We want to sell a cordless robot that cleans the floor of a home pool. The buyers are families with a small pool who won't pay for a mains-powered machine or fight with a hose. It goes in, covers the floor on its own, turns back at the walls and is lifted out when it's done. This is the cheap end of the market, so cost matters a lot. Plan on 50,000 a year.

It works down to 3 m in chlorinated water and lies in the sun between runs. It's rated 28 W, IP68 and 2.1 hours on a charge. Floors are mostly flat, but it should still climb a 15° slope. It must hold 1.25 L of wet leaves and sand and keep back grit down to 0.2 mm. People should be able to open it and rinse it without tools. They will grab whatever sticks out on top and lift it out full of water, so allow 80 N there. Once it's out, it should drain within 20 seconds. Keep it under 4 kg, 370 mm across and 240 mm high, so that a child can carry it and it fits our carton.

A small child's finger must not reach anything that spins under power, by IEC 61032 probe 19 (5.6 mm). We already buy a charger and want to keep it: 12.6 V, 2 A, with a keyed plug for a 13 by 8.5 mm recess that takes two 2.5 mm pins, 7.2 mm apart. The pins must not be live in the water.

**Design reasoning**

## What the pool asks for

The hard cases are a 15° slope, a wall, 3 m of water and the lift out of the pool.

- **Slope.** I aim for about 3 N of weight under water, which needs 3 × sin 15° = 0.8 N of push.
- **Depth.** 3 m of water press on every dry space with 0.3 bar.
- **Lift.** 80 N on the top passes through every joint down to the dirt tub.
- **Energy.** The charger's 12.6 V means three lithium cells in series. One string of 2.9 Ah would last 1.2 hours at 2.4 A, so I need two in parallel.

## Moving without driven wheels

| Choice | Option | Verdict |
|---|---|---|
| Drive | two driven wheels of four | They carry half the weight, so they need friction of tan 15° / 0.5 = 0.54 on a slimy floor, however heavy the robot is. They also add wet shafts. |
| | **jet from the suction pump** | Needs no grip, and the pump is there anyway. |
| Reversing | one pump and a diverter | Saves a 187 g motor, but puts a driven valve in the water. |
| | **two pumps, one running at a time** | Dearer and heavier, with no valve to drive. |
| Finding the wall | timer alone | Wastes charge pushing at the wall. |
| | **swinging vane** | Drag lays it back; it stands up when the robot stops. |

Water enters two floor slots, drops its dirt in a tub, rises through a flat filter and leaves by one of two opposed outlets in the dome. The robot rolls the other way on four free 45 mm wheels, 132 mm from the centre.

## Thrust against weight

I estimate 49 L/min from each pump. Through an outlet of 26.5 × 23.3 mm = 617 mm² that is 1.3 m/s, and 0.82 kg/s × 1.3 m/s = 1.1 N. The slope takes 0.8 N, which leaves 0.3 N for drag.

Too little weight is also wrong, because the jet sits high. At a wall it pushes at 144 mm while the rim touches at 60 mm: 1.1 N × 0.084 m = 0.09 N·m of tipping. With some air trapped in the dome the weight may fall to 2.5 N, which still gives 2.5 × 0.132 = 0.33 N·m. Six steel plates of 82 × 38 × 4 mm, about 0.58 kg, set this balance low in the tub. Two air boxes high in the cover help it to land on its wheels.

## Pumps in a dry pod

Battery, motors and electronics share one sealed pod, so no cable leaves it. Each motor drives its impeller directly; its own bearings carry the shaft, and two greased lip seals keep the water out. The motor is rated 42 mN·m at 4,500 rpm, or 0.042 × 471 = 20 W from 28 W. I expect impeller and seals to take nearly all of that, so there is little margin.

The other 8 W is heat. A 2 mm aluminium plate spreads it over the wetted lid.

The impeller is 34 mm across in a 36 mm shroud. Four fins stand in each outlet, with no gap over 4.2 mm. They are part of the dome, which holds them at top and bottom: with free tops, about 1 N would spread them enough for a child's finger. Held at both ends, a fin gives the 0.7 mm that a finger would need of it only at about 30 N, by estimate. Between the fins about 480 of the outlet's 617 mm² stay open, which costs some flow; the test on the slope will show how much.

Taken as a simply supported disc, the pod's 3.5 mm floor sees 1.24 × 0.03 × 53.6² / 3.5² = 9 MPa at 3 m, and perhaps twice that round the button's hole. PC-ABS yields at about 50 MPa, but the button board's blind screw holes leave only 1.8 mm of floor; stress and creep there have to be worked out.

## The vane is also the handle

The vane and its arms are polypropylene, lighter than water, so they right themselves without a spring. They swing 22° each way. The righting moment is about 1 mN·m by estimate, so each shaft runs on one loose 6 mm journal, and its outer end bears only when the vane is lifted or knocked. Two magnets on one shaft are read through the pod's wall, so this shaft needs no seal.

For the lift, each side takes 40 N and each of the four latches 20 N. A latch's 1.5 mm wall bends with 20 N × 5.6 mm, about 13 MPa; acetal yields at about 60 MPa. Gripped over one leg, two latches may take 40 N each, or 26 MPa; whether their hooks then stay over the beads has to be worked out. The arch is the weak link. Gripped over 80 mm, its middle sees 40 N × 68.5 mm on a section 15 deep and 6 thick: 12 MPa. A section 10.1 deep would see 27 MPa, close to what polypropylene stands, and a robot that drops can hurt a child. It needs a test.

## Materials and tools for 50,000 a year

| Pieces | Material | Process and what it asks |
|---|---|---|
| Chassis, cover, dome, outlet flaps, ballast lids | ASA, for sun; the ballast lids, to weld to the chassis | injection moulding; drafted walls, 3.5 mm on the shells |
| Pod and lid; battery cradle | PC-ABS; PC-ABS V0 | injection moulding |
| Duct, pivot cups, floats and lids, tray frame | ABS | injection moulding; 2.5 mm walls on most |
| Vane, arms, wheels | PP | injection moulding |
| Impellers | PP-GF30 | injection moulding, parted along the blades |
| Latches, forks, axles, magnet lever | acetal | injection moulding; the lever round its magnets and shaft |
| Intake and drain flaps, pod collar, button boot | silicone | pressed |
| Scrapers | TPE | injection moulding |
| Filter mesh, drain screens | 180 µm nylon | die-cut, glued in |
| Motor plate; ballast | aluminium 5052; zinc-plated steel | stamped |
| Pins and pivot shafts | stainless 316 | cut or headed from wire |
| Control and button boards; battery pad | FR4; foam | etched and soldered; die-cut |

Motors, shaft seals, O-rings, the 3S2P battery, magnets, plugs, clips and screws are bought.

## Wiring

The power leads of motors and battery are 0.75 mm². Every lead ends in a plug on one control board; the charge leads' other ends push on to the charge pins with crimp contacts. A 4 A fuse opens on a stalled pump's 9 A. An ideal diode keeps the charge pins dead in the water, and two water electrodes stop the pumps when dry.

## Building and opening it

The motors go on their plate and into the lid. Battery, cradle and board go into the pod, and six screws close it on an O-ring, ready for a leak test. The dome is screwed to the duct, and the duct and pivot cups to the cover; then come the vane on its shafts, the pod and the floats. Ballast, flaps and wheels go into the chassis. The tray is laid between, and four latches close it.

The user opens the latches, lifts the top off and rinses tray and tub. Two ribs in the cover allow it on only with the jets in line with the wheels. For repair, four screws free the pod from the cover.

## Check against the brief

| Target | Verdict |
|---|---|
| 370 mm across, 240 mm high | met: 331 over the latches, 215 over the vane |
| Under 4 kg | met: 3.5 kg |
| 2.1 h | to be timed down to the battery's cut-off: 5.8 Ah × 11.1 V / 28 W = 2.3 h; cheaper 2.6 Ah cells would give 57.7 Wh / 28 W, only 2.06 h |
| 28 W | to be tested on a full battery; 11.1 V × 2.4 A = 27 W |
| IP68 at 3 m | to be tested; the running shaft seals are the risk |
| 15° slope | to be tested: 1.1 N against 0.8 N plus drag; the fins' loss of flow has to be worked out, as 15% would leave nothing for drag |
| Covers the floor on its own | missed: the end wheels set only 3° either way, so the tightest arc has a radius of 132 / tan 3° = 2.5 m. It also rolls back along the same arc, and its round rim hardly turns it at a wall. The end wheels must swing as castors between stops that give a wide arc one way and a tighter one back; their swing has to be worked out, and tested with under 1 N on each wheel |
| Turns back at the walls | to be tested: the vane's 1 mN·m has to beat the friction of its journals |
| 1.25 L of debris | to be tested; I estimate 1.6 L |
| 0.2 mm grit | to be tested: the mesh is 0.18 mm, but grit may pass the tray's clamped rim, where 0.2 mm out of flat is enough; it needs a soft seal |
| Drains in 20 s | to be tested; eight windows of 7.5 × 21 mm, about 15 s by estimate |
| 80 N lift | to be tested, at the vane's arch and the latches' hooks |
| Probe 19 | met with the cleaner closed: gaps of 4.2 mm at most in the outlets, and the filter's mesh on the way from below; to be tested with the top lifted off, where a lip under the cover's deck lowers the way in over the pod to 4.5 mm, at a little flow; without it the way would be 5.5 mm high, and moulding could use up that 0.1 mm |
| Opens without tools | met: four latches |
| Charger; dead pins | sizes met: 13 × 8.5 mm recess, 2.5 mm pins at 7.2 mm; key and polarity to be checked against the plug, and the ideal diode's leakage measured |
| Chlorine and sun | to be tested: acetal suffers from chlorine, vane and latches need UV-stabilised grades, and the battery's heat in the sun must be measured |
| Low cost | not costed; the second pump is the main extra; parts and tools must be priced before release |

Still to be settled:

- The vane rights itself so gently that the pool's own circulation should be off. The buyer has yet to be asked; if it must run, the vane needs more buoyancy. If it misses a wall, the pumps change over after three minutes.
- Switched off, the robot draws 0.7 mA, which empties a full battery in about eleven months; the board must draw less, or the buyer agree to a charge before winter.
- The buzzer has to be heard through a closed pod.
- The mesh is glued, so its bond has to last in chlorine.

Open points, not yet in the model below:

- The castors hold up its release.
- So does the controller's program, which changes the pumps over and stops them when dry.
- The tray's rim still needs its soft seal against grit.

design.py (build123d, millimetres) builds the pieces and their assembly, and ends with product, the parts list, where each made piece names the folder of its shop programs. Its other words: bodies: what moves as one, the first standing still; joins: how the copies of a body hold; joints: a tree, each at 0 in the pose drawn; after: joints that move first; holds_by: the pair that keeps a setting, or hand, or load; lifted: off the floor for this move; flexible: thin and springy; stops: copies that meet at the end of a range; rolls: how it runs on the floor; cables: drawn only; order: each copy with the way it comes from, and how far; show: about six seconds of the product at work; comes_out: pulls right out; along: threaded on before the wire is fixed; limbs: a latch, tab or flap that bends as part of its piece; yearly: how many are made in a year; spec: the ratings, loads, sizes and flows of such a product; turn: leaves its place by turning; drives: what moves each axis. Part 1 of 3:

FILE: design.py
"""Cordless pool-floor cleaner with two jet pumps. X runs along the vane's pivots, Y is the way it travels."""

from functools import cache
from math import acos, atan2, cos, hypot, radians, sin, sqrt, tan

from build123d import *


# Mouldings in general
WALL = 3.5
THIN = 2.5  # wall of the inner mouldings
DRAFT = 1
RIB_DRAFT = 0.6  # on ribs, bosses and bores
SHUT_OFF = 3  # on edges along which the halves of a mould shut on each other
RIB = 2
COVE, THIN_COVE = WALL / 2, THIN / 2  # inside corners between walls
GATE_RELIEF = 0.7  # room for the vestige of a gate
SLOT_PLAY = 1.2  # added to a hole's length, the way that two mouldings shrink apart
PLAY = 0.3  # between mouldings that move or slip together
PRESS = 0.06  # of a steel pin in a moulded hole; its diamond knurl, which stands 0.12 higher, is drawn plain
BOSS_D, PILOT_D, CLEAR_D = 6.4, 2.4, 3.3  # for ST2.9 thread-forming screws
SMALL_BOSS_D, SMALL_PILOT_D, SMALL_CLEAR_D = 5, 1.8, 2.5  # for ST2.2
DIRECTOR_W, DIRECTOR_H, DIRECTOR_FLANK = 0.7, 0.4, 30  # the ridge that melts first in an ultrasonic weld, drawn as moulded
SKIN = 2  # left under a blind hole
BLEND = 1  # on edges that show
DIAGONALS = (45, 135, 225, 315)

# Cover
RIM_R, RIM_Z = 165, 60
SKIRT_R, SKIRT_Z = 163, 88
FACET_R, FACET_Z, FACET_BLEND = 153, 101, 2
CROWN_R, CROWN_Z = 115, 115.5
SEAT_R, SEAT_Z = 75.5, 123  # the recess that the dome stands in
DECK_Z, DECK_HOLE_R = 121.5, 60
DECK_LIP, DECK_LIP_W = 1, 1.5  # under the deck, round its hole: leaves 4.5 over the pod's lid, too low for a child's finger
DECK_SCREW_R, DECK_PILOT = 66, 1  # the duct's bosses stand this deep in four radial slots of the deck, which centre the shrouds
SPRUE_PAD_D = 7  # on the deck, under the dome
RECESS_W, RECESS_R = 28, 144  # a latch's recess: width at the top, radius of its back
RECESS_TOP = 112
LEDGE_Z, LEDGE_R = 63.3, 162
BEAD_Z, BEAD_R, BEAD_W, BEAD_L = 66.4, 158.6, 2.4, 20  # what the latch hooks over
GUARD_R, GUARD_Z = 150.5, 71  # the low wall behind the latch's tip, a fingernail away
POCKET_IN, POCKET_OUT, POCKET_W, POCKET_CORNER, POCKET_BLEND = 79, 108, 55, 22, 1.8  # the vane's pockets
COLLAR_Z = 109  # the foot of a pocket's wall
HOLD_R, HOLD_SPAN, HOLD_T = 148, 50, 2.8  # the curved walls that keep the tray down
HOLD_Z = RIM_Z  # the foot of all that bears on the tray and clamps it to its seat
CLOCK_ANGLES, CLOCK_IN = (90, 270), 151  # two ribs in slots of the chassis, so that the jets can only point the way the wheels roll
DOWELS, DOWEL_R, DOWEL_Z = [(45, 3), (225, 4.2)], 89, 107.5  # angle and diameter: they centre the pod, and it goes in one way only
ROOF_RIBS, ROOF_RIB_H = [a + turn for a in (59, 80, 100, 121) for turn in (0, 180)], 8

# Chassis
BOTTOM_Z, BOTTOM_R = 10, 122
BOWL_R, BOWL_Z = 140, 24  # a point on the bowl's arc
BOWL_BLEND = 2
BOWL_COVE = 1  # inside it, and clear of the drains' screens
CREASE_R, CREASE_Z = 148.6, 40
TUB_R, TRAY_Z = 149, 57
TUB_DRAFT = 1.5
FLANGE_Z, FLANGE_R = 49, 158
BAND_Z, BAND_R = 54.5, 164.6
WHEEL_AT = 132  # all four wheels, from the centre
BAY_R, BAY_CORNER = 30.5, 17
BAY_FLAT, DRAIN_TURN = 28, 45  # the drain's seat in each bay, from the bay's middle
WELL_R = 57.5  # the seam round the underside panel
WELL_WALL = 3.6
GUIDE_RIBS = [a + s * 15 for a in DIAGONALS for s in (-1, 1)]  # centre the tray and the cover
GUIDE_Z = 64
CLOCK_R, CLOCK_L, CLOCK_Z = 154, 18, 70  # four walls, two of them slotted; a cover that is a quarter turn out stands on the others
LUG_GAP, LUG_T, LUG_Z, LUG_R, LUG_CORNER = 26, 4, 39, 163.6, 3.5
NOTCH_R = 150.6
HINGE_R, HINGE_Z, HINGE_D, HINGE_L = 158.8, 43, 3, 34  # the latch's pin
INTAKE_X, INTAKE_Y, INTAKE_L, INTAKE_W = 43, 85, 94, 24
INTAKE_Z = 28  # top of the intake's shaft
PORT_L, PORT_W, PORT_OFF = 74, 14, 2  # the opening under the intake flap
SCRAPER_OFF = 2.5  # from the middle of the intake
GRIP_AT, GRIP_L, GRIP_W, GRIP_Z = 42.5, 5, 3.8, 17  # the sockets for the scraper's pegs
TAIL_D, TAIL_BARB_D, TAIL_BARB_L = 3, 4.2, 3  # pull-through tails of the silicone flaps
TAIL_LEAD_D, TAIL_LEAD_L = 2, 12  # the thin end that goes through first and is pulled
INTAKE_TAILS, INTAKE_TAIL_OFF = (-30, 0, 30), -8.5
DRAIN_Z, DRAIN_H, DRAIN_SLOT, DRAIN_PITCH = 28, 21, 7.5, 9.5  # eight screened windows empty it in about 15 s
SCREEN_LAP = 3  # of the mesh that keeps the dirt in as it drains
DRAIN_TAILS, DRAIN_TAIL_UP = (-5, 5), 16
# The ballast keeps the wheels down at a wall, and leaves it light enough under water for the jet to push it up a slope
BALLAST_AT, BALLAST_L, BALLAST_W, BALLAST_T, BALLAST_CORNER = 88, 82, 38, 4, 8
BALLAST_ANGLES, BALLAST_STACK, BALLAST_PLAY, BALLAST_TONGUE = (135, 315), 3, 0.4, 4.5  # stacked in two boxes that are welded shut

# Wheels and forks
WHEEL_D, WHEEL_W, TREAD_W = 45, 20, 4
AXLE_Z = WHEEL_D / 2
DRUM_D, DRUM_BORE = 37, 32
HUB_D, HUB_W, HUB_BORE = 13, 20.6, 8.2
SPOKES, SPOKE_W, WHEEL_WEB, WHEEL_WINDOW_R = 6, 2, -4.5, 12.5
AXLE_D, AXLE_NECK_D, AXLE_PLAY, AXLE_HEAD_D, AXLE_HEAD_H = 7.8, 6.8, 0.2, 13.6, 3
AXLE_BARB_D, AXLE_BARB_W, AXLE_BARB_L, AXLE_SLOT, AXLE_SLOT_L, AXLE_BORE = 8.1, 4.4, 3, 1.6, 18, 3.6
SNAP_PLAY = 0.4  # under the barbs of axle and fork
CHEEK_W, CHEEK_T, CHEEK_AT = 24, 4.3, 12.7
CHEEK_SEAT, CHEEK_SEAT_D = 13.6, 14  # the spot face under the axle's head
GUSSET_Z, GUSSET_R, GUSSET_T = 32, 19.5, 2.5
DISC_D = 40
DISC_Z = FLANGE_Z + WALL
STEM_D, STEM_BORE, STEM_Z = 14.2, 9.8, 69
CATCH_W, CATCH_IN, CATCH_OUT, CATCH_BARB, CATCH_Z = 6, 4.3, 6.4, 8, 74  # it tapers from that width at its root
CATCH_SLOT = 8.4  # in the stem
CATCH_STOP_Y = 3.4  # the rib that keeps a thumb from bending the catch too far
KEY_IN, KEY_OUT, KEY_H, KEY_TEETH, KEY_TOOTH_H = 14, 19.8, 2.5, 7, 0.9  # a toothed key; the steered forks' slots are two teeth longer
STEER = 3  # one tooth, from setting B to A or C: the tightest arc has a radius of 2.5 m

# Latch
LATCH_W, LATCH_T, LATCH_EYE_R, LATCH_HEEL_R = 24.5, 1.6, 3.8, 5.5
LATCH_BEVEL_Z, LATCH_TOP_Z, LATCH_TIP_R = 63.7, 68.5, 154.5
LATCH_BARB = 0.8

# Dome and outlets
DOME_R, DOME_TOP_Z, DOME_LEAN, DOME_CROWN_R, DOME_EDGE_R = 75, 168.5, 3.5, 330, 21
DOME_GATE_W, DOME_GATE_LAP = 7, 2  # under its rim, over a relief in the deck whichever way round it stands
OUTLET_W, OUTLET_TILT, OUTLET_CORNER, OUTLET_Y = 34, 19, 3, 90
OUTLET_ROOT_Y, OUTLET_ROOT_Z, SILL_Z, OUTLET_ROOF_Z = 66, 123, 128.8, 158.3
MOUTH_W, MOUTH_Z0, MOUTH_Z1 = 26.5, 132.7, 156
FIN_Y, FIN_T, FIN_PITCH, FINS = 75, 1.8, 5.6, 4  # from the dome's inside out to FIN_Y; gaps of 4.2 keep a child's finger (IEC 61032 probe 19, 5.6) from the impeller
FLAP_PIN_Y, FLAP_PIN_Z, FLAP_PIN_D, FLAP_PIN_L = 73, 162, 2.5, 34
FLAP_BORE = 3  # loose, so that the flap finds its seat
EAR_R, REBATE_Z = 3.8, 130.5
FLAP_SEAT = 1.7  # from the pin to the rebate's floor
FLAP_W, FLAP_T, FLAP_UP, FLAP_DOWN, FLAP_CORNER = 29, 2.4, 4.2, 33.3, 2
FLAP_STOP_Y, FLAP_STOP_Z, FLAP_STOP_W = 69.3, 163, 12
KNUCKLE_W, KNUCKLE_R, KNUCKLE_UP = 6, 3.2, 5.4

DUCT_Z = MOUTH_Z0 - THIN
DUCT_FLAT_X = 70  # a flat on the plate's edge keeps its gate off the dome
PUMP_Y = 29
SHROUD_D, SHROUD_Z, PASSAGE_R = 36, 146, 24
FLOOD_X, FLOOD_D, BLEED_W, BLEED_H = 58, 4, 3, 2.5  # the rooms beside the passages fill from below, and their air leaves by the outlets
DUCT_POSTS = [(x, y) for x in (-46, 46) for y in (-20, 20)]
DUCT_POST_D, DUCT_POST_Z = 12.5, 149

# Vane: half outlines as (x, height)
VANE_T, VANE_WEB = 6, 2.6  # lighter than water, so it stands up when the drag stops
VANE_TOP = [(0, 212.6), (23, 213.5), (39, 214.8), (52, 215.2), (65, 214.2), (79, 208.5), (91, 198.5), (102, 183), (109, 165), (112, 150), (112.5, 136)]
VANE_ARCH = [(0, 197.6), (23, 194.3), (39, 189), (54.5, 181.2), (67.7, 171.8), (80, 160.5), (94.5, 145.5), (108, 136)]
PADDLE_TOP = [(21.5, 197.2), (30, 203), (40.5, 207.2), (54, 208.8), (74, 205.3), (87, 198.3), (96, 188.6), (103, 176), (107, 162), (108.8, 139.5)]
PADDLE_FOOT = [(21.5, 197.2), (39.8, 191.2), (55.7, 183.2), (69.2, 173.6), (81.6, 162.2), (96, 147.3), (108.8, 139.5)]
VANE_RIBS, VANE_RIB_PITCH, VANE_RIB_ANGLE, VANE_RIB_FIRST = 6, 12.7, 37, (38, 192)
LEG_X, LEG_W, LEG_Z, LEG_TOP = 88.5, 12, 104, 160
LEG_T, LEG_RAIL, LEG_WEB = 7, 2.3, 4.4  # the legs thicken toward the cuffs, and bear the robot held on its side
RUNG_Z, RUNG_PITCH, RUNG = 125.2, 8.6, 1.6
VANE_SCREW_Z, VANE_SCREW_L, ARM_BOSS_Y = 112, 13, 8.6  # the screw ends in the boss on the arm's front
PIVOT_Z, PIVOT_D, PIVOT_END_D, PIVOT_AF = 72, 6, 4, 4.2  # a shaft's journal, its outer end, and the square between them that clocks the arm
PIVOT_END_PLAY = 1  # the vane swings on its two journals alone, so it can't bind; the outer ends bear only when it is lifted or knocked
SWING = 22  # each way, as it lies back in travel
ARM_W, ARM_T, ARM_CORNER = 16, 11.8, 2
CUFF_Z0, CUFF_Z1, CUFF = 118, 121.5, 0.3
ARM_SCREW_SEAT, ARM_HOLE_D = 5.7, 3
CUP_FLOOR_Z, CUP_SCREWS = HOLD_Z + THIN, [(86, -36), (86, 36)]
CUP_FLOOR_W, CUP_STOP_Z, CUP_FLARE = 20, 94, 40  # the arm meets one edge only, and grit falls clear of its hub
LEVER_X, LEVER_L = 62.5, 18  # clear of the pod's flange, so that the pod can be drawn off
MAGNET_D, MAGNET_T, MAGNET_LIP, MAGNET_SKIN = 10, 5, 1.5, 1.2
MAGNET_PITCH = 14  # one north and one south face to the sensor: no field upright, whatever the gap, and 3 mT of either sign at the stops
KNURL_EDGE = 0.4  # left plain at the ends of a knurl's seat
PIVOT_X, PIVOT_L, END_FLOAT = 64.5, 48.5, 0.5  # the lever's hub and a clip on each shaft locate the vane
E_CLIP_BORE, E_CLIP_D, E_CLIP_T = 3.2, 7, 0.6  # DIN 6799

# Tray
TRAY_R, TRAY_T, TRAY_RIM = 153, 3, 8
TRAY_BAY_R, TRAY_CORNER = 29.5, 9
TRAY_NOTCH_W, TRAY_NOTCH_R = 38, 147
TRAY_HOLE_R, TRAY_RING_R, TRAY_SPOKE = 58.7, 69, 7  # the ring has no mesh, as the pod passes through it to the underside
TRAY_PLAY, TRAY_NOTCH_PLAY = 0.6, 1.4  # to the guide ribs and to the latch housings
TRAY_PIPS = [a + s * 28.5 for a in DIAGONALS for s in (-1, 1)]
TRAY_PIP_R, TRAY_RING_PIP_R, TRAY_PIP_D, TRAY_PIP_H = 147, 66.5, 3.5, 0.8
LIFT_X, LIFT_Y, LIFT_L, LIFT_H = 128, 33, 12, 9  # two grips; upside down, they stand on the tub's rim and the cover won't shut
MESH_T, MESH_LAP = 0.2, 4  # 180 micron nylon

# Pod
POD_R = 57
POD_FLANGE_Z, POD_Z, POD_FLANGE_R = 99, 109, 61
POD_RIBS = [22.5 + a for a in range(0, 360, 45)]  # back the pod's collar
SLEEVE_Z0, SLEEVE_Z1, SLEEVE_T, SLEEVE_GRIP = 62.5, 67.5, 3.6, 0.9  # the collar's band, drawn free; the pod stretches it 1.6%
SLEEVE_LIP_R, SLEEVE_LIP_T, SLEEVE_LIP_PRESS = 63.3, 1, 0.4  # its lip shuts the gap round the pod and presses the tray on to the well
FLOOR_Z = BOTTOM_Z + WALL
ORING_BORE, ORING_CORD, GLAND_W, GLAND_H = 107, 3, 2.4, 3.6  # stretched 3% on the lid's spigot, and squeezed 19% by the pod
GLAND_Z, GLAND_LEAD = 103.2, 1
LID_SCREW_R, LID_SCREW_ANGLES, EAR_D = 65, range(30, 360, 60), 9
LID_BOSS_Z, HANGER_R, HANGER_W, HANGER_HOLE_D = 117, 80, 14, 3.6
LID_SPIGOT_R, LID_SPIGOT_Z, LID_TOP_R, LID_RIB_H = 55, 101.5, 53.5, 5
LID_PEG_R, LID_PEG_ANGLE, LID_PEG_D = 66, 45, 3.5  # on the pod: the lid goes on one way only
BOARD_KEY, CRADLE_KEY = (-46.3, -15, 90), (41, 8, 27)  # x, y and top of the ribs that a board or cradle would stand on if turned round
BUTTON_D, BUTTON_FACE_D = 23, 15
BOOT_D, BOOT_H, BOOT_WALL, MEMBRANE = 28, 5.4, 2, 1.5
MEMBRANE_D, PIP_D, PIP_GAP = 12, 5, 0.8  # 3 m of water press the pip with 1.8 N at most, and the switch takes 5.1 N
KEYPAD_D, KEYPAD_Z, KEYPAD_SCREW_R, KEYPAD_ANGLES = 46, 17.9, 18.5, (60, 180, 300)
KEYPAD_WIRE_X, LAMP_R = 18, 10
PORT_X, CHARGE_L, CHARGE_W, CHARGE_Z, CHARGE_KEY, CHARGE_PITCH = -43, 13, 8.5, 19, 2.4, 7.2  # the charger's socket
CONTACT_D, CONTACT_OUT, CONTACT_IN, CONTACT_COLLAR_D, CONTACT_COLLAR_H = 2.5, 7, 13, 5.5, 1
PIN_SEAL_CORD, PIN_GLAND_D, PIN_GLAND_H = 1.5, 4.9, 2  # an O-ring under each collar, squeezed 20%
KEEPER_X, KEEPER_W, KEEPER_RIB_H = -47.5, 20, 10  # the cradle's flange that holds the collars down
CRIMP_D, CRIMP_Z, CRIMP_L, CRIMP_GRIP = 3.2, 26, 12, 0.15  # the charge leads' socket contacts
ELECTRODES = [(40, -12), (40, 12)]

# Pump: 545-size can with flux ring and long flatted shaft, all
MOTOR_Z = 116
MOTOR_D, MOTOR_L, MOTOR_CAP, MOTOR_TABS, MOTOR_TAB_X = 35.8, 50, 7, 4, 11.8
FLUX_D, FLUX_TOP, FLUX_L = 37.8, 8, 30
MOTOR_PILOT_D, MOTOR_PILOT_H, MOTOR_PITCH, MOTOR_THREAD_L = 13, 4.5, 25, 4
SHAFT_D, SHAFT_L, SHAFT_FLAT, SHAFT_FLAT_L = 3.175, 30.5, 0.4, 13.5
SEAL_D, SEAL_W, SEAL_GRIP, SEAL_UP = 10, 4, 0.2, 6.5  # the seals' bore, true between the two, and their rubber's oversize; SEAL_UP: their shoulder over the motor's face
PLATE_R, PLATE_T, PLATE_FLAT_X = 50, 2, 33  # an aluminium plate carries the motors, and spreads their 8 W over the wetted lid
PLATE_SCREWS, PLATE_BOSS_Z = [(x, y) for x in (-26, 26) for y in (-17, 17)], 128.3
HEAD_ROOM_D, HEAD_ROOM_H = 6.6, 2.9  # blind pockets in the lid for the motors' screws
ROOF_Z = MOTOR_Z + PLATE_T
LID_TOP_Z = ROOF_Z + WALL
SEAL_WASHER_D, SEAL_WASHER_T = 7.5, 1
IMPELLER_D, IMPELLER_HUB_D, IMPELLER_L, BLADES, BLADE_T, BLADE_SWEEP, BLADE_LEAD = 34, 9, 11, 4, 1.8, 72, 40
BLADE_EDGE = 0.9  # the blades thin toward their leading and trailing edges
IMPELLER_Z = MOTOR_Z + SHAFT_L - SHAFT_FLAT_L

# Battery: six 18650 cells, three in series and two in parallel, all
CELL_D, PACK_L, PACK_Z = 18.6, 70, 23
PACK_W, PACK_H = 3 * CELL_D, 2 * CELL_D
PACK_RIB_Y = 28
FOAM_L, FOAM_W, FOAM_T, FOAM_GAP = 50, 20, 3, 2
PACK_STOP_Y, PACK_STOP_L, PACK_STOP_GAP = 22, 18, 0.5  # ribs that take a knock off the foam
CRADLE_Z = PACK_Z + PACK_H + FOAM_GAP
CRADLE_SCREWS = [(x, y) for x in (-37, 37) for y in (-23, 23)]
CRADLE_WINDOW_W, CRADLE_WINDOW_Y, CRADLE_WINDOW_Z = 34, 12, 48

BOARD_D, BOARD_T, BOARD_Z, BOARD_PILOT_Z = 104, 1.6, 83, 73
BOARD_NOTCH_W, BOARD_HOLE_D, BOARD_FLAT_X = 41, 3.2, -46
BOARD_SCREWS = [(x, y) for x in (-26, 26) for y in (-22, 22)]
# JST sockets: length, width, height, and the height of the mated plug
VH3, VH2, XH2, PH3, PH2 = (11.8, 8.5, 9.4, 16.5), (7.9, 8.5, 9.4, 16.5), (7.4, 5.8, 7, 9.8), (7.9, 4.5, 6, 8), (5.9, 4.5, 6, 8)
VH_PITCH, VH_HOLE_D = 3.96, 1.7
# x, y and turn on the board
BATTERY_PLUG, CHARGE_PLUG = (-39.5, 7.5, 90), (-39.5, -7, 90)
MOTOR_PLUGS = [(-28, -33, 0), (-28, 33, 0)]
BUTTON_PLUG, PROBE_PLUG = (28, -35, 0), (28, 35, 0)
HALL_X = 48.5

# Floats: air boxes high in the cover, so that it lands on its wheels
FLOAT_IN, FLOAT_OUT, FLOAT_SPAN, FLOAT_CORNER, FLOAT_Z0, FLOAT_Z1 = 79, 120, 52, 8, 64, 100
FLOAT_SCREW_R, FLOAT_SCREW_ANGLES = 103, (59, 121)

# Soft flaps and scraper
LIP_Z, LIP_T, LIP_FLARE = 1, 1.6, 13
PEG_PLAY, PEG_BARB, PEG_BARB_L, PEG_SPLIT, PEG_SPLIT_Z = 0.2, 0.7, 3, 1.6, 21  # the scraper's split pegs snap through the intake's roof
INTAKE_FLAP_L, INTAKE_FLAP_W, INTAKE_FLAP_T = 79, 23.4, 1.5
DRAIN_FLAP_W, DRAIN_FLAP_T, DRAIN_LAP = 21, 1.2, 2.5


# Features that the mouldings share


def lean(height, angle=DRAFT):
    return height * tan(radians(angle))


def polar(radius, angle):
    return radius * cos(radians(angle)), radius * sin(radians(angle))


def turns(angles):
    return [Rot(0, 0, a) for a in angles]


def turned(*points):
    """A body of revolution about Z through (radius, z)."""
    with BuildPart() as body:
        with BuildSketch(Plane.XZ):
            Polygon(*points, align=None)
        revolve(axis=Axis.Z)
    return body.part


def prism(outline, base, tip, angle=DRAFT):
    """The outline at height base, drawn up or down to tip and narrowing by its draft."""
    way = 1 if tip > base else -1
    with BuildPart() as body:
        extrude(Pos(0, 0, base) * outline, abs(tip - base), dir=(0, 0, way))
        if angle:
            draft([f for f in body.faces() if abs(f.normal_at().Z) < 0.5], Plane((0, 0, base), z_dir=(0, 0, way)), angle)
    return body.part


def post(d, base, tip, angle=RIB_DRAFT):
    """A round boss or cored hole, d across at its base."""
    return turned((0, base), (d / 2, base), (d / 2 - lean(abs(tip - base), angle), tip), (0, tip))


def block(length, width, base, tip, angle=RIB_DRAFT, corner=0):
    """A rib, box or cored pocket, length by width at its base."""
    with BuildSketch() as outline:
        RectangleRounded(length, width, corner) if corner else Rectangle(length, width)
    return prism(outline.sketch, base, tip, angle)


def pilot(mouth, floor, d=PILOT_D):
    """A screw's pilot hole with its lead-in."""
    way = 0.4 if floor > mouth else -0.4
    return turned((0, mouth), (d / 2 + 0.3, mouth), (d / 2, mouth + way), (d / 2 - lean(abs(floor - mouth), 0.5), floor), (0, floor))


def dowel(d, base, tip):
    """A moulded locating peg, d across under its lead-in."""
    way = 0.6 if tip > base else -0.6
    return turned((0, base), (d / 2 + lean(abs(tip - base), 0.5), base), (d / 2, tip - way), (d / 2 - 0.5, tip), (0, tip))


def slotted(d, base, tip, angle=RIB_DRAFT):
    """A cored hole, d wide at its base and drawn out along X."""
    with BuildSketch() as outline:
        SlotCenterToCenter(SLOT_PLAY, d)
    return prism(outline.sketch, base, tip, angle)


def level(edges, z):
    """The edges that lie flat at that height."""
    return ShapeList(e for e in edges if all(abs((e @ t).Z - z) < 0.01 for t in (0, 0.5, 1)))


def eared(radius, angles, ear_r, width=EAR_D):
    """A disc with a rounded ear at each angle."""
    with BuildSketch() as outline:
        Circle(radius)
        with Locations(*turns(angles)):
            with Locations((ear_r / 2, 0)):
                SlotCenterToCenter(ear_r, width)
    return outline.sketch


# Cover


@cache
def cover_body(inset=0):
    with BuildPart() as body:
        with BuildSketch(Plane.XZ) as section:
            with BuildLine():
                facet, seat = (FACET_R - 0.6 * inset, FACET_Z - 0.85 * inset), (SEAT_R, SEAT_Z - inset)
                Polyline(seat, (0, SEAT_Z - inset), (0, RIM_Z), (RIM_R - inset, RIM_Z), (SKIRT_R - inset, SKIRT_Z - 0.4 * inset), facet)
                ThreePointArc(facet, (CROWN_R - 0.25 * inset, CROWN_Z - inset), seat)
            make_face()
            fillet(section.vertices().sort_by(Axis.X)[-3:-1], FACET_BLEND)
        revolve(axis=Axis.Z)
    return body.part


def recess_body(grow=0):
    """The round-ended recess for a latch, on +X."""
    with BuildSketch() as outline:
        with Locations((RIM_R + 10, 0)):
            SlotOverall(2 * (RIM_R + 10 - RECESS_R + grow), RECESS_W + 2 * grow)
    return prism(outline.sketch, RECESS_TOP, LEDGE_Z - grow)


def pocket_outline(grow=0):
    """The D-shaped pocket for a leg of the vane, on +X."""
    with BuildSketch() as outline:
        with Locations(((POCKET_IN + POCKET_OUT) / 2, 0)):
            Rectangle(POCKET_OUT - POCKET_IN + 2 * grow, POCKET_W + 2 * grow)
        fillet(outline.vertices().group_by(Axis.X)[-1], POCKET_CORNER + grow)
        fillet(outline.vertices().group_by(Axis.X)[0], WALL + grow)
    return outline.sketch


def cover_skin():
    """The cover as one solid, with the latches' recesses and the vane's pockets."""
    with BuildPart() as skin:
        add(cover_body())
        with Locations(*turns(DIAGONALS)):
            add(recess_body(), mode=Mode.SUBTRACT)
        fillet([e for e in skin.edges(Select.NEW) if e.center().Z > LEDGE_Z + 1], BLEND)
        with Locations(*turns((0, 180))):
            add(prism(pocket_outline(), SEAT_Z + 1, COLLAR_Z - 1), mode=Mode.SUBTRACT)
        fillet(skin.edges(Select.NEW), POCKET_BLEND)
    return skin.part


def cover_bosses():
    """Place, foot and pilot depth of the bosses for pod, pivot cups and floats."""
    return ([(polar(HANGER_R, a), POD_Z + WALL, 8.3) for a in DIAGONALS]
            + [((s * x, s * y), COLLAR_Z, 9) for x, y in CUP_SCREWS for s in (-1, 1)]
            + [(polar(FLOAT_SCREW_R, turn + a), FLOAT_Z1, 16) for turn in (0, 180) for a in FLOAT_SCREW_ANGLES])


def make_cover():
    with BuildSketch() as hold:
        Circle(HOLD_R + HOLD_T / 2)
        Circle(HOLD_R - HOLD_T / 2, mode=Mode.SUBTRACT)
        Polygon((0, 0), polar(2 * RIM_R, -HOLD_SPAN / 2), polar(2 * RIM_R, HOLD_SPAN / 2), align=None, mode=Mode.INTERSECT)
    with BuildPart() as rib:
        with BuildSketch(Plane.XZ):
            drop = WALL + ROOF_RIB_H
            Polygon((SEAT_R, SEAT_Z), (SEAT_R, SEAT_Z - WALL), (SEAT_R + ROOF_RIB_H, SEAT_Z - drop - 1), (CROWN_R, CROWN_Z - drop), (FACET_R, FACET_Z - drop), (RIM_R, FACET_Z - drop), (RIM_R, SEAT_Z), align=None)
        extrude(amount=RIB, both=True)
        add(block(2 * RIM_R + 4, RIB + 0.3, SEAT_Z, SKIRT_Z), mode=Mode.INTERSECT)
    with BuildPart() as inside:
        with Locations(*turns(DIAGONALS)):
            add(recess_body(WALL))
        with Locations(*turns((0, 180))):
            add(prism(pocket_outline(THIN), SEAT_Z, COLLAR_Z))
        add(post(2 * POCKET_IN - 2, SEAT_Z, DECK_Z - WALL, DRAFT))
        add(post(2 * (DECK_HOLE_R + DECK_LIP_W), SEAT_Z, DECK_Z - WALL - DECK_LIP))
        with Locations(*turns(DIAGONALS)):
            add(prism(hold.sketch, FACET_Z + WALL, HOLD_Z, RIB_DRAFT))
        with Locations(*turns(ROOF_RIBS)):
            add(rib.part)
        for place, foot, _ in cover_bosses():
            with Locations(place):
                add(post(BOSS_D + 0.3, SEAT_Z, foot))
        for angle, d in DOWELS:
            with Locations(polar(DOWEL_R, angle)):
                add(dowel(d, SEAT_Z, DOWEL_Z))
        with PolarLocations((CLOCK_IN + RIM_R) / 2, len(CLOCK_ANGLES), CLOCK_ANGLES[0]):
            add(block(RIM_R - CLOCK_IN, RIB + 0.6, FACET_Z, RIM_Z))
        add(cover_body(WALL / 3), mode=Mode.INTERSECT)
    with BuildPart() as cover:
        add(cover_skin())
        add(cover_body(WALL) - inside.part, mode=Mode.SUBTRACT)
        # each latch's ledge, bead and guard
        with Locations(*turns(DIAGONALS)):
            with Locations((LEDGE_R + 5, 0)):
                add(block(10, LUG_GAP, LEDGE_Z + 1, RIM_Z - 1), mode=Mode.SUBTRACT)
            with Locations((BEAD_R, 0)):
                add(block(BEAD_W + 2 * lean(BEAD_Z - LEDGE_Z, 15), BEAD_L, LEDGE_Z, BEAD_Z, 15))
            with Locations((GUARD_R, 0)):
                add(block(RIB, RECESS_W - 2, LEDGE_Z - 1, GUARD_Z))
        # the dome's seat and the water's way up
        add(post(2 * SEAT_R + 0.2, SEAT_Z + 1, DECK_Z, DRAFT), mode=Mode.SUBTRACT)
        add(post(2 * DECK_HOLE_R, SEAT_Z, COLLAR_Z, DRAFT), mode=Mode.SUBTRACT)
        with PolarLocations(DECK_SCREW_R, 4, DIAGONALS[0]):
            add(slotted(CLEAR_D, SEAT_Z, COLLAR_Z, 0), mode=Mode.SUBTRACT)
            add(slotted(BOSS_D + 0.2, DECK_Z, DECK_Z - DECK_PILOT), mode=Mode.SUBTRACT)
        # the pad for its own sprue, and the reliefs for the dome's gate
        with Locations((DECK_SCREW_R, 0)):
            add(post(SPRUE_PAD_D, DECK_Z, SEAT_Z, 5 * DRAFT))
        with PolarLocations(DOME_R - DOME_GATE_LAP / 2, 2):
            add(block(DOME_GATE_LAP + 2 * PLAY, DOME_GATE_W + 3, DECK_Z, DECK_Z - GATE_RELIEF, corner=0.5), mode=Mode.SUBTRACT)
        for place, foot, depth in cover_bosses():
            with Locations(place):
                add(pilot(foot, foot + depth), mode=Mode.SUBTRACT)
    return cover.part


# Chassis


def bay_places():
    """Left, right, front and rear; X points the way that the bay's drain looks."""
    return [Rot(0, 0, a) * Pos(WHEEL_AT, 0) * Rot(0, 0, -DRAIN_TURN) for a in (180, 0, 270, 90)]


def tub_outline(inset=0):
    """The debris tub in plan, with its four wheel bays."""
    with BuildSketch() as bays:
        with PolarLocations(WHEEL_AT, 4):
            Circle(BAY_R + inset)
        with Locations(*[bay * Pos(-BAY_FLAT - inset - 5, 0) for bay in bay_places()]):
            Rectangle(10, 2 * BAY_R, mode=Mode.SUBTRACT)
    with BuildSketch() as outline:
        Circle(TUB_R - inset)
        add(bays.sketch, mode=Mode.SUBTRACT)
        fillet([v for v in outline.vertices() if hypot(v.X, v.Y) > WHEEL_AT and min(abs(v.X), abs(v.Y)) < 2 * BAY_R], BAY_CORNER - inset)
    return outline.sketch


@cache
def tub_body(inset=0, blend=0):
    with BuildPart() as body:
        with BuildSketch(Plane.XZ):
            with BuildLine():
                foot, crease = (BOTTOM_R - 0.25 * inset, BOTTOM_Z + inset), (CREASE_R + 1 - 0.95 * inset, CREASE_Z + 2 + 0.3 * inset)
                Polyline(crease, (CREASE_R + 2, RIM_Z + 1), (0, RIM_Z + 1), (0, BOTTOM_Z + inset), foot)
                ThreePointArc(foot, (BOWL_R - 0.75 * inset, BOWL_Z + 0.65 * inset), crease)
            make_face()
        revolve(axis=Axis.Z)
        add(prism(tub_outline(inset), TRAY_Z, BOTTOM_Z - 1, TUB_DRAFT), mode=Mode.INTERSECT)
        if blend:
            fillet(body.edges(Select.NEW), blend)
    return body.part


def flange_body(inset=0):
    return turned((0, FLANGE_Z + inset), (FLANGE_R - 0.4 * inset, FLANGE_Z + inset), (BAND_R - inset, BAND_Z + 0.45 * inset), (RIM_R - inset, RIM_Z), (0, RIM_Z))


def fork_places():
    """The forks at the left, right, front and rear, and how many settings each has."""
    return [(Pos(-WHEEL_AT, 0), 1), (Pos(WHEEL_AT, 0), 1), (Pos(0, -WHEEL_AT), 3), (Pos(0, WHEEL_AT), 3)]


def key_outline(teeth, play=0):
    """A fork's key on -Y, or with play its slot: a sector with teeth on its rim."""
    root, inner, half = KEY_OUT - KEY_TOOTH_H + play, KEY_IN - play / 2, teeth * STEER / 2 + 2 * play
    tooth = ((root, -0.4), (root + KEY_TOOTH_H, -0.13), (root + KEY_TOOTH_H, 0.13), (root, 0.4))
    with BuildSketch() as outline:
        with BuildLine():
            rim = [polar(r, 270 + (k - (teeth - 1) / 2 + share) * STEER) for k in range(teeth) for r, share in tooth]
            Polyline(polar(inner, 270 - half), *rim, polar(inner, 270 + half))
            ThreePointArc(polar(inner, 270 + half), (0, -inner), polar(inner, 270 - half))
        make_face()
    return outline.sketch


def socket_room(grow=0):
    """What a fork's disc and stem stand in."""
    disc, stem = DISC_D / 2 + 0.5 + grow, STEM_D / 2 + 0.2 + grow
    return turned((0, FLANGE_Z - 1), (disc + 0.1, FLANGE_Z - 1), (disc, DISC_Z + grow), (stem + 0.6, DISC_Z + grow), (stem, DISC_Z + 0.8 + grow),
                  (stem - lean(STEM_Z - DISC_Z, RIB_DRAFT), STEM_Z), (0, STEM_Z))


def intake_places():
    return [Rot(0, 0, a) * Pos(INTAKE_X, INTAKE_Y) for a in (180, 0)]


def intake_room(grow=0):
    return block(INTAKE_L + 2 * grow, INTAKE_W + 2 * grow, BOTTOM_Z, INTAKE_Z - THIN + grow, DRAFT)


def notch_room(grow=0):
    """The room between a latch's lugs, on +X."""
    return Pos(NOTCH_R + 15, 0) * block(30 + 2 * grow, LUG_GAP + 2 * grow, LUG_Z - 1, RIM_Z)


def drain_places():
    """On the flat of each bay, Z out of the wall and Y up it."""
    return [bay * Pos(-BAY_FLAT - lean(TRAY_Z - DRAIN_Z, TUB_DRAFT), 0, DRAIN_Z) * Rot(0, 90 + TUB_DRAFT, 0) * Rot(0, 0, 90) for bay in bay_places()]


def drain_holes():
    """Two windows, and the holes for the flap's tails. They widen outward by more than the wall leans."""
    with BuildPart() as holes:
        with GridLocations(DRAIN_PITCH, 0, 2, 1):
            add(block(DRAIN_SLOT + 0.3, DRAIN_H + 0.3, 1, -WALL - 1, TUB_DRAFT + DRAFT, 1.5))
        with Locations(*[(x, DRAIN_TAIL_UP) for x in DRAIN_TAILS]):
            add(post(TAIL_D + 2 * lean(WALL + 1, TUB_DRAFT + DRAFT), 1, -WALL - 1, TUB_DRAFT + DRAFT))
    return holes.part


def hinge_places():
    """On each latch's pin: X outward, Y up, Z along the pin."""
    return [Rot(0, 0, a) * Pos(HINGE_R, 0, HINGE_Z) * Rot(90, 0, 0) for a in DIAGONALS]


def ballast_places():
    return [Rot(0, 0, a) * Pos(BALLAST_AT, 0) * Rot(0, 0, 90) for a in BALLAST_ANGLES]


def ballast_outline(grow=0):
    with BuildSketch() as outline:
        RectangleRounded(BALLAST_L + 2 * grow, BALLAST_W + 2 * grow, BALLAST_CORNER + grow)
    return outline.sketch


BALLAST_LID_Z = FLOOR_Z + BALLAST_STACK * BALLAST_T + BALLAST_TONGUE
BALLAST_MOUTH = BALLAST_PLAY + lean(BALLAST_LID_Z - FLOOR_Z, RIB_DRAFT)


def make_chassis():
    with BuildPart() as guide:
        with BuildSketch(Plane.XZ):
            near, far = TRAY_R + TRAY_PLAY, RIM_R - WALL - PLAY
            Polygon((near, DISC_Z - 1), (near + 0.2, RIM_Z), (near + 3, GUIDE_Z), (far - 1.2, GUIDE_Z), (far, RIM_Z), (far + 0.6, RIM_Z), (far + 0.6, BAND_Z), (FLANGE_R - 1, DISC_Z - 1), align=None)
        extrude(amount=RIB, both=True)
        with Locations((FLANGE_R, 0)):
            add(block(20, RIB, DISC_Z - 1, GUIDE_Z + 1), mode=Mode.INTERSECT)
    with BuildPart() as lug:
        add(block(LUG_R - TUB_R + 3, LUG_T + 1.2, BAND_Z, LUG_Z))
        fillet(lug.edges().group_by(Axis.Z)[0].sort_by(Axis.X)[-1], LUG_CORNER)
    with BuildPart() as slot:
        with BuildSketch(Plane.YZ):
            half = RIB / 2 + 0.2
            Polygon((0, RIM_Z - 1), (half, RIM_Z - 1), (half + 0.1, CLOCK_Z - 5), (half + 3, CLOCK_Z), (0, CLOCK_Z), align=None)
            mirror(about=Plane.YZ)
        extrude(amount=THIN, both=True)
    with BuildPart() as shafts:
        with Locations(*intake_places()):
            add(block(INTAKE_L + 2 * THIN, INTAKE_W + 2 * THIN, BOTTOM_Z, INTAKE_Z, DRAFT))
        add(tub_body(WALL / 2), mode=Mode.INTERSECT)
    with BuildPart() as chassis:
        add(flange_body())
        add(tub_body(0, BOWL_BLEND) & post(2 * RIM_R, BOTTOM_Z, FLANGE_Z + 1, 0))
        fillet(level(chassis.edges(Select.NEW), FLANGE_Z), COVE)
        with Locations(*turns(DIAGONALS)):
            with Locations(*[((LUG_R + TUB_R - 3) / 2, s * (LUG_GAP + LUG_T - 1) / 2) for s in (-1, 1)]):
                add(lug.part)
        add(flange_body(WALL), mode=Mode.SUBTRACT)
        add(prism(tub_outline(0.15), FLANGE_Z + 1, TRAY_Z))
        add(tub_body(WALL, BOWL_COVE), mode=Mode.SUBTRACT)
        with Locations(*turns(GUIDE_RIBS)):
            add(guide.part)
        # the walls that clock the cover
        with PolarLocations(CLOCK_R, 4):
            add(block(THIN, CLOCK_L, DISC_Z - 1, CLOCK_Z))
        with PolarLocations(CLOCK_R, len(CLOCK_ANGLES), CLOCK_ANGLES[0]):
            add(slot.part, mode=Mode.SUBTRACT)
        # latch housings, set back from the tray's notches
        with Locations(*turns(DIAGONALS)):
            with Locations(((NOTCH_R - WALL + RIM_R - WALL) / 2, 0)):
                add(block(RIM_R - NOTCH_R, LUG_GAP + 2 * WALL, BAND_Z + 0.5, RIM_Z))
            with Locations((TRAY_NOTCH_R + TRAY_NOTCH_PLAY - WALL, 0)):
                add(block(2 * WALL + 0.6, TRAY_NOTCH_W, RIM_Z, TRAY_Z, 6), mode=Mode.SUBTRACT)
            with Locations(((NOTCH_R - WALL + FLANGE_R) / 2, 0)):
                add(block(FLANGE_R - NOTCH_R + WALL, LUG_GAP + 2 * WALL, DISC_Z - 1, BAND_Z + 0.5, 0))
            with Locations(((FLANGE_R + RIM_R - WALL) / 2, 0)):
                add(block(RIM_R - WALL - FLANGE_R, LUG_GAP + 2 * WALL, DISC_Z - 1, BAND_Z + 0.5, 0))
            add(notch_room(), mode=Mode.SUBTRACT)
            with Locations((TUB_R + WALL, 0)):
                add(block(2 * WALL, LUG_GAP, LUG_Z - 1, BAND_Z), mode=Mode.SUBTRACT)
        with Locations(*hinge_places()):
            Cylinder((HINGE_D - PRESS) / 2, HINGE_L + 4, mode=Mode.SUBTRACT)
        # the well that takes the pod's foot
        add(post(2 * (WELL_R + WELL_WALL), FLOOR_Z - 1, TRAY_Z, RIB_DRAFT))
        fillet(level(chassis.edges(Select.NEW), FLOOR_Z), COVE)
        add(post(2 * (WELL_R + lean(RIM_Z - BOTTOM_Z)), RIM_Z, BOTTOM_Z - 1, DRAFT), mode=Mode.SUBTRACT)
        # fork sockets and the slots for their keys
        for place, settings in fork_places():
            with Locations(place):
                add(post(DISC_D + 1 + 2 * WALL, DISC_Z - 1, DISC_Z + WALL, DRAFT))
                add(post(STEM_D + 2 * THIN + 0.4, DISC_Z + WALL, STEM_Z))
                add(socket_room(), mode=Mode.SUBTRACT)
                add(prism(key_outline(KEY_TEETH + settings - 1, PLAY), DISC_Z, DISC_Z + WALL, 0), mode=Mode.SUBTRACT)
        # intakes, with the scrapers' sockets and the flaps' seats
        add(shafts.part)
        with Locations(*intake_places()):
            add(intake_room(), mode=Mode.SUBTRACT)
            with Locations(*[(s * (GRIP_AT + 0.5), SCRAPER_OFF) for s in (-1, 1)]):
                add(block(GRIP_L + 2 * RIB + 1, GRIP_W + 2 * RIB, INTAKE_Z - 1, GRIP_Z))
            with Locations(*[(s * GRIP_AT, SCRAPER_OFF) for s in (-1, 1)]):
                add(block(GRIP_L, GRIP_W, GRIP_Z, INTAKE_Z, 0.5), mode=Mode.SUBTRACT)
            with Locations((0, PORT_OFF)):
                add(block(PORT_L, PORT_W, INTAKE_Z - WALL, INTAKE_Z + 1, DRAFT, 2), mode=Mode.SUBTRACT)
            with Locations(*[(x, INTAKE_TAIL_OFF) for x in INTAKE_TAILS]):
                add(post(TAIL_D, INTAKE_Z - WALL, INTAKE_Z + 1, 0), mode=Mode.SUBTRACT)
        with Locations(*drain_places()):
            add(drain_holes(), mode=Mode.SUBTRACT)
        # the ballast's boxes
        with Locations(*ballast_places()):
            add(prism(ballast_outline(BALLAST_PLAY + THIN), FLOOR_Z, BALLAST_LID_Z, RIB_DRAFT))
            add(prism(ballast_outline(BALLAST_MOUTH), BALLAST_LID_Z, FLOOR_Z, RIB_DRAFT), mode=Mode.SUBTRACT)
    return chassis.part


def make_ballast():
    with BuildPart() as ballast:
        extrude(ballast_outline(), BALLAST_T)
    return ballast.part


def make_ballast_lid():
    """Its tongue centres it in the box's mouth. One ridge, on which it is drawn standing, welds it to the rim; the other melts down on the plates if they run thick."""
    tongue = BALLAST_TONGUE - DIRECTOR_H
    with BuildPart() as lid:
        extrude(ballast_outline(BALLAST_PLAY + THIN), THIN)
        add(prism(ballast_outline(BALLAST_MOUTH - 0.05) - ballast_outline(BALLAST_MOUTH - RIB), 0, -tongue, RIB_DRAFT))
        for seam, root in (((BALLAST_MOUTH + THIN) / 2, 0), (BALLAST_MOUTH - RIB + DIRECTOR_W, -tongue)):
            add(prism(ballast_outline(seam + DIRECTOR_W / 2) - ballast_outline(seam - DIRECTOR_W / 2), root, root - DIRECTOR_H, DIRECTOR_FLANK))
    return lid.part


def make_latch():
    """About its pin: X outward, Y up."""
    front, top, under = RIM_R - HINGE_R, LATCH_TOP_Z - HINGE_Z, BEAD_Z + 0.05 - HINGE_Z
    bevel, tip, bead = LATCH_BEVEL_Z - HINGE_Z, LATCH_TIP_R - HINGE_R, BEAD_R - BEAD_W / 2 - HINGE_R
    with BuildSketch() as profile:
        Polygon((0, -LATCH_EYE_R), (front, -LATCH_EYE_R), (front, bevel), (front - 3, top), (tip, top), (tip, under + 0.4), (tip + 1.2, under - LATCH_BARB), (bead - 1.25, under - LATCH_BARB),
                (bead - 0.1, under), (front - 3.9, under), (front - LATCH_T, bevel - 0.6), (front - LATCH_T, LATCH_EYE_R + 0.5), (front - LATCH_T - 1.5, LATCH_EYE_R - 1), (0, LATCH_EYE_R - 1), align=None)
        fillet(profile.vertices().group_by(Axis.Y)[0].sort_by(Axis.X)[-1], LATCH_HEEL_R)
        Circle(LATCH_EYE_R)
    with BuildPart() as latch:
        add(prism(profile.sketch, 0, LATCH_W / 2, RIB_DRAFT))
        add(post(HINGE_D + 0.45, LATCH_W / 2, 0), mode=Mode.SUBTRACT)
        mirror(about=Plane.XY)
    return latch.part


def hinge_pin(d, length):
    """Knurled at its upper end, which goes in last."""
    with BuildPart() as pin:
        Cylinder(d / 2, length, align=(Align.CENTER, Align.CENTER, Align.MIN))
        chamfer(pin.edges().filter_by(GeomType.CIRCLE), d / 10)
    return pin.part


def make_latch_pin():
    return hinge_pin(HINGE_D, HINGE_L)


def tail(grip):
    """A barbed tail under z = 0, pulled by its lead through a wall of that thickness."""
    neck, lead = -grip - TAIL_BARB_L, TAIL_LEAD_D / 2
    return turned((0, 0), (TAIL_D / 2, 0), (TAIL_D / 2, -grip), (TAIL_BARB_D / 2, -grip), (TAIL_BARB_D / 2, -grip - 0.5), (lead, neck), (lead - 0.15, neck - TAIL_LEAD_L), (0, neck - TAIL_LEAD_L))


def make_intake_flap():
    with BuildPart() as flap:
        with BuildSketch():
            RectangleRounded(INTAKE_FLAP_L, INTAKE_FLAP_W, 3)
        extrude(amount=INTAKE_FLAP_T)
        with Locations(*[(x, INTAKE_TAIL_OFF) for x in INTAKE_TAILS]):
            add(tail(THIN))
    return flap.part


def make_drain_flap():
    low, high = -DRAIN_H / 2 - DRAIN_LAP, DRAIN_TAIL_UP + DRAIN_LAP + 1
    with BuildPart() as flap:
        with BuildSketch():
            with Locations((0, (low + high) / 2)):
                RectangleRounded(DRAIN_FLAP_W, high - low, 3)
        extrude(amount=DRAIN_FLAP_T)
        with Locations(*[(x, DRAIN_TAIL_UP) for x in DRAIN_TAILS]):
            add(tail(WALL))
    return flap.part


def make_drain_screen():
    with BuildPart() as screen:
        with BuildSketch():
            RectangleRounded(DRAIN_PITCH + DRAIN_SLOT + 2 * SCREEN_LAP, DRAIN_H + 2 * SCREEN_LAP, SCREEN_LAP)
        extrude(amount=MESH_T)
    return screen.part

def make_scraper():
    """Lies in XY, with Y the height over the floor."""
    end, peg, barb, tip = INTAKE_L / 2 - 1, (GRIP_L - PEG_PLAY) / 2, GRIP_L / 2 + PEG_BARB, INTAKE_Z + PEG_BARB_L
    with BuildPart() as scraper:
        with BuildSketch():
            with Locations((0, (BOTTOM_Z + GRIP_Z) / 2)):
                Rectangle(2 * end, GRIP_Z - BOTTOM_Z)
        extrude(amount=GRIP_W / 2, both=True)
        with BuildSketch():
            with Locations((GRIP_AT, 0)):
                Polygon((-peg, GRIP_Z), (peg, GRIP_Z), (peg, INTAKE_Z), (barb, INTAKE_Z), (barb, INTAKE_Z + 0.6), (peg - 0.4, tip), (0.4 - peg, tip), (-peg, tip - 1), align=None)
            with Locations((GRIP_AT, tip)):
                SlotOverall(2 * (tip - PEG_SPLIT_Z), PEG_SPLIT, rotation=90, mode=Mode.SUBTRACT)
            mirror(about=Plane.YZ)
        extrude(amount=(GRIP_W - PEG_PLAY) / 2, both=True)
        with BuildSketch() as lip:
            Polygon((-end - LIP_FLARE, LIP_Z), (end + LIP_FLARE, LIP_Z), (end, BOTTOM_Z), (-end, BOTTOM_Z), align=None)
            fillet(lip.vertices().group_by(Axis.Y)[0], 0.6)
        extrude(amount=LIP_T / 2, both=True)
    return scraper.part


# Wheels


def make_wheel():
    """A thin tread at -Z, and a spoked drum that fills the fork."""
    half, hub, drum, bore = WHEEL_W / 2, HUB_D / 2, DRUM_D / 2, DRUM_BORE / 2
    low, high, tread = WHEEL_WEB - THIN / 2, WHEEL_WEB + THIN / 2, TREAD_W - half
    with BuildPart() as wheel:
        with BuildSketch(Plane.XZ) as section:
            Polygon((HUB_BORE / 2, WHEEL_WEB), (HUB_BORE / 2 + 0.05, 0.5 - HUB_W / 2), (HUB_BORE / 2 + 0.5, -HUB_W / 2), (hub, -HUB_W / 2), (hub + 0.1, low), (bore - 0.1, low), (bore, -half),
                    (WHEEL_D / 2 - 0.03, -half), (WHEEL_D / 2, tread - TREAD_W / 2), (WHEEL_D / 2 - 0.03, tread), (drum, tread), (drum - lean(half - tread), half), (bore + lean(half - high), half), (bore, high),
                    (hub + lean(half - high), high), (hub, HUB_W / 2), (HUB_BORE / 2 + 0.5, HUB_W / 2), (HUB_BORE / 2 + 0.13, HUB_W / 2 - 0.5), align=None)
            fillet(section.vertices().sort_by(Axis.X)[-3:-1], 0.8)
            fillet([v for v in section.vertices() if hub < v.X <= drum and low - 0.3 < v.Y <= high], 0.5)
        revolve(axis=Axis.Z)
        with BuildSketch(Plane.XY.offset(low)) as windows:
            Circle(bore - 0.6)
            Circle(WHEEL_WINDOW_R, mode=Mode.SUBTRACT)
            with PolarLocations(bore / 2, SPOKES):
                Rectangle(bore, 3 * SPOKE_W, mode=Mode.SUBTRACT)
            fillet(windows.vertices(), 0.8)
        extrude(amount=THIN, mode=Mode.SUBTRACT)
        with PolarLocations((hub + bore) / 2, SPOKES):
            add(block(bore - hub + 2, SPOKE_W, high, half - 1))
    return wheel.part


def axle_bore():
    return post(AXLE_BORE, -CHEEK_SEAT - AXLE_BARB_L - 1, CHEEK_SEAT, 0.5)


def make_axle():
    shoulder = -CHEEK_SEAT - SNAP_PLAY
    with BuildPart() as axle:
        with BuildSketch(Plane.XZ):
            with BuildLine():
                rim, crown = (AXLE_HEAD_D / 2, CHEEK_SEAT + AXLE_HEAD_H - 1.2), (0, CHEEK_SEAT + AXLE_HEAD_H)
                Polyline(crown, (0, shoulder - AXLE_BARB_L), (AXLE_NECK_D / 2 - 0.5, shoulder - AXLE_BARB_L), (AXLE_BARB_D / 2, shoulder - 0.6), (AXLE_BARB_D / 2, shoulder),
                         (AXLE_NECK_D / 2, shoulder + 0.05), (AXLE_NECK_D / 2, 0.3 - HUB_W / 2), (AXLE_D / 2, 1 - HUB_W / 2), (AXLE_D / 2, CHEEK_SEAT), (AXLE_HEAD_D / 2, CHEEK_SEAT + 0.06), rim)
                TangentArc(crown, rim, tangent=(1, 0))
            make_face()
        revolve(axis=Axis.Z)
        add(axle_bore(), mode=Mode.SUBTRACT)
        # the split end, its barbs trimmed so that they close through the hole
        with Locations((0, 0, shoulder - AXLE_BARB_L)):
            Box(AXLE_SLOT, AXLE_HEAD_D, 2 * AXLE_SLOT_L, mode=Mode.SUBTRACT)
            with GridLocations(0, AXLE_BARB_W + AXLE_D, 1, 2):
                Box(AXLE_HEAD_D, AXLE_D, 2 * AXLE_BARB_L + 0.2, mode=Mode.SUBTRACT)
    return axle.part


def axle_holes():
    """The holes and spot faces in the two cheeks: the axle's head lies on +X."""
    holes = []
    for d, turn in ((AXLE_D, 90), (AXLE_NECK_D, -90)):
        r, seat = (d + AXLE_PLAY) / 2, CHEEK_SEAT_D / 2
        holes.append(Pos(0, 0, AXLE_Z) * Rot(0, turn, 0) * turned((0, HUB_W / 2), (r, HUB_W / 2), (r, CHEEK_SEAT), (seat, CHEEK_SEAT), (seat + 0.1, DISC_D / 2), (0, DISC_D / 2)))
    return holes


def catch_taper():
    """The sides of the catch, and of the core under its barb."""
    return block(CATCH_W + 2 * lean(DISC_Z - FLANGE_Z + 1, SHUT_OFF), DISC_D, FLANGE_Z - 1, CATCH_Z + 1, SHUT_OFF)


def catch_window():
    """The core under the catch's barb."""
    top = STEM_Z + SNAP_PLAY
    with BuildPart() as window:
        with BuildSketch(Plane.YZ):
            Polygon((CATCH_OUT - 0.05, FLANGE_Z - 1), (CATCH_BARB + 1 + lean(top - FLANGE_Z + 1, SHUT_OFF), FLANGE_Z - 1), (CATCH_BARB + 1, top), (CATCH_OUT + 0.2, top), align=None)
        extrude(amount=CATCH_W, both=True)
        add(catch_taper(), mode=Mode.INTERSECT)
    return window.part


def make_fork():
    with BuildPart() as cheek:
        with BuildSketch(Plane.YZ):
            with BuildLine():
                foot = CHEEK_W / 2 - lean(FLANGE_Z - AXLE_Z)
                Polyline((-foot, AXLE_Z), (-CHEEK_W / 2, FLANGE_Z), (CHEEK_W / 2, FLANGE_Z), (foot, AXLE_Z))
                ThreePointArc((foot, AXLE_Z), (0, AXLE_Z - foot + 0.3), (-foot, AXLE_Z))
            make_face()
        extrude(amount=DISC_D / 2)
        with Locations((CHEEK_AT, 0)):
            add(block(CHEEK_T, DISC_D, FLANGE_Z, BOTTOM_Z), mode=Mode.INTERSECT)
    with BuildPart() as gusset:
        with BuildSketch(Plane.XZ):
            Polygon((CHEEK_AT, GUSSET_Z), (CHEEK_AT + CHEEK_T / 2 + 0.5, GUSSET_Z), (GUSSET_R, FLANGE_Z), (CHEEK_AT, FLANGE_Z), align=None)
        extrude(amount=GUSSET_T, both=True)
        add(block(DISC_D + 2, GUSSET_T, FLANGE_Z, GUSSET_Z - 1), mode=Mode.INTERSECT)
    with BuildPart() as catch:
        with BuildSketch(Plane.YZ):
            Polygon((CATCH_IN, DISC_Z - 1), (CATCH_OUT + 0.4, DISC_Z - 1), (CATCH_OUT + 0.4, STEM_Z), (CATCH_BARB, STEM_Z), (CATCH_BARB, STEM_Z + 1), (CATCH_OUT + 0.2, CATCH_Z - 1.3),
                    (CATCH_OUT + 0.1, CATCH_Z), (CATCH_IN + 0.4, CATCH_Z), align=None)
        extrude(amount=CATCH_W, both=True)
        add(catch_taper(), mode=Mode.INTERSECT)
    with BuildPart() as fork:
        stem, top = STEM_D / 2 - lean(STEM_Z - DISC_Z, RIB_DRAFT), STEM_Z - 0.5
        add(turned((STEM_BORE / 2 - 0.2, DISC_Z), (STEM_D / 2, DISC_Z), (stem, top - 0.8), (stem - 0.6, top), (STEM_BORE / 2, top)))
        with Locations((0, STEM_D / 2)):
            add(block(CATCH_SLOT, STEM_D, STEM_Z, DISC_Z - 1), mode=Mode.SUBTRACT)
        with Locations((0, CATCH_STOP_Y - STEM_BORE / 2 + 0.4)):
            add(block(RIB, STEM_BORE - 0.8, DISC_Z, top))
        add(post(DISC_D, FLANGE_Z, DISC_Z, DRAFT))
        with Locations(*turns((0, 180))):
            add(cheek.part)
            add(gusset.part)
        fillet([e for e in fork.edges().filter_by(Axis.Y) if abs(e.center().Z - FLANGE_Z) < 0.01 and abs(e.center().X) < CHEEK_AT], BLEND)
        add(axle_holes(), mode=Mode.SUBTRACT)
        add(catch.part)
        add(catch_window(), mode=Mode.SUBTRACT)
        add(prism(key_outline(KEY_TEETH), DISC_Z, DISC_Z + KEY_H, 0))
    return fork.part


# Tray


def tray_outline(inset=0):
    with BuildSketch() as outline:
        Circle(TRAY_R - inset)
        with PolarLocations(WHEEL_AT, 4):
            Circle(TRAY_BAY_R + inset, mode=Mode.SUBTRACT)
        fillet([v for v in outline.vertices() if hypot(v.X, v.Y) > WHEEL_AT], max(TRAY_CORNER - inset, 2))
        with PolarLocations(TRAY_NOTCH_R + 10, 4, DIAGONALS[0]):
            RectangleRounded(20 + 2 * inset, TRAY_NOTCH_W + 2 * inset, 1 + inset, mode=Mode.SUBTRACT)
    return outline.sketch


def make_mesh():
    with BuildPart() as mesh:
        with BuildSketch():
            add(tray_outline(TRAY_RIM - MESH_LAP))
            Circle(TRAY_RING_R - MESH_LAP, mode=Mode.SUBTRACT)
        extrude(amount=MESH_T)
    return mesh.part


def make_tray():
    with BuildPart() as tray:
        with BuildSketch():
            add(tray_outline())
            add(tray_outline(TRAY_RIM), mode=Mode.SUBTRACT)
            with PolarLocations((TRAY_NOTCH_R - 1) / 2, 4, DIAGONALS[0]):
                Rectangle(TRAY_NOTCH_R - 1, TRAY_SPOKE)
            Circle(TRAY_RING_R)
            Circle(TRAY_HOLE_R, mode=Mode.SUBTRACT)
        extrude(amount=TRAY_T)
        add(make_mesh(), mode=Mode.SUBTRACT)
        with Locations(*[polar(TRAY_PIP_R, a) for a in TRAY_PIPS], *[polar(TRAY_RING_PIP_R, a) for a in range(0, 360, 90)]):
            add(post(TRAY_PIP_D, TRAY_T, TRAY_T + TRAY_PIP_H, 20))
        with Locations(*[turn * Pos(LIFT_X, -LIFT_Y) for turn in turns((0, 180))]):
            add(block(LIFT_L, RIB, TRAY_T, TRAY_T + LIFT_H, DRAFT, 0.8))
    return tray.part


# Dome, duct and outlet flaps


@cache
def dome_body(inset=0):
    with BuildPart() as body:
        with BuildSketch(Plane.XZ) as section:
            Polygon((0, DECK_Z), (DOME_R - inset, DECK_Z), (DOME_R - inset - lean(60, DOME_LEAN), DECK_Z + 60), (0, DECK_Z + 60), align=None)
            with Locations((0, DOME_TOP_Z - DOME_CROWN_R)):
                Circle(DOME_CROWN_R - inset, mode=Mode.INTERSECT)
            fillet(section.vertices().sort_by(Axis.Y)[-2], DOME_EDGE_R - inset)
        revolve(axis=Axis.Z)
    return body.part


def flap_places():
    """On each outlet's pin, front then rear: Z out of the face, Y up it."""
    return [Rot(0, 0, a) * Pos(0, FLAP_PIN_Y, FLAP_PIN_Z) * Rot(OUTLET_TILT - 90, 0, 0) * Rot(0, 0, 180) for a in (180, 0)]


def along_outlet(width, low, high, start, end, corner=0):
    """A bar along Y, width by height at start, drafted toward end."""
    return Pos(0, 0, (low + high) / 2) * Rot(-90, 0, 0) * block(width, high - low, start, end, RIB_DRAFT, corner)


def mouth_room():
    """The water's way through the outlet on +Y, between its fins."""
    with BuildPart() as room:
        add(along_outlet(MOUTH_W + 0.4, MOUTH_Z0 - 0.2, MOUTH_Z1 + 0.2, OUTLET_Y, DECK_HOLE_R - 4))
        with GridLocations(FIN_PITCH, 0, FINS, 1):
            add(along_outlet(FIN_T, DECK_Z, DOME_TOP_Z, DECK_HOLE_R - 5, FIN_Y), mode=Mode.SUBTRACT)
    return room.part
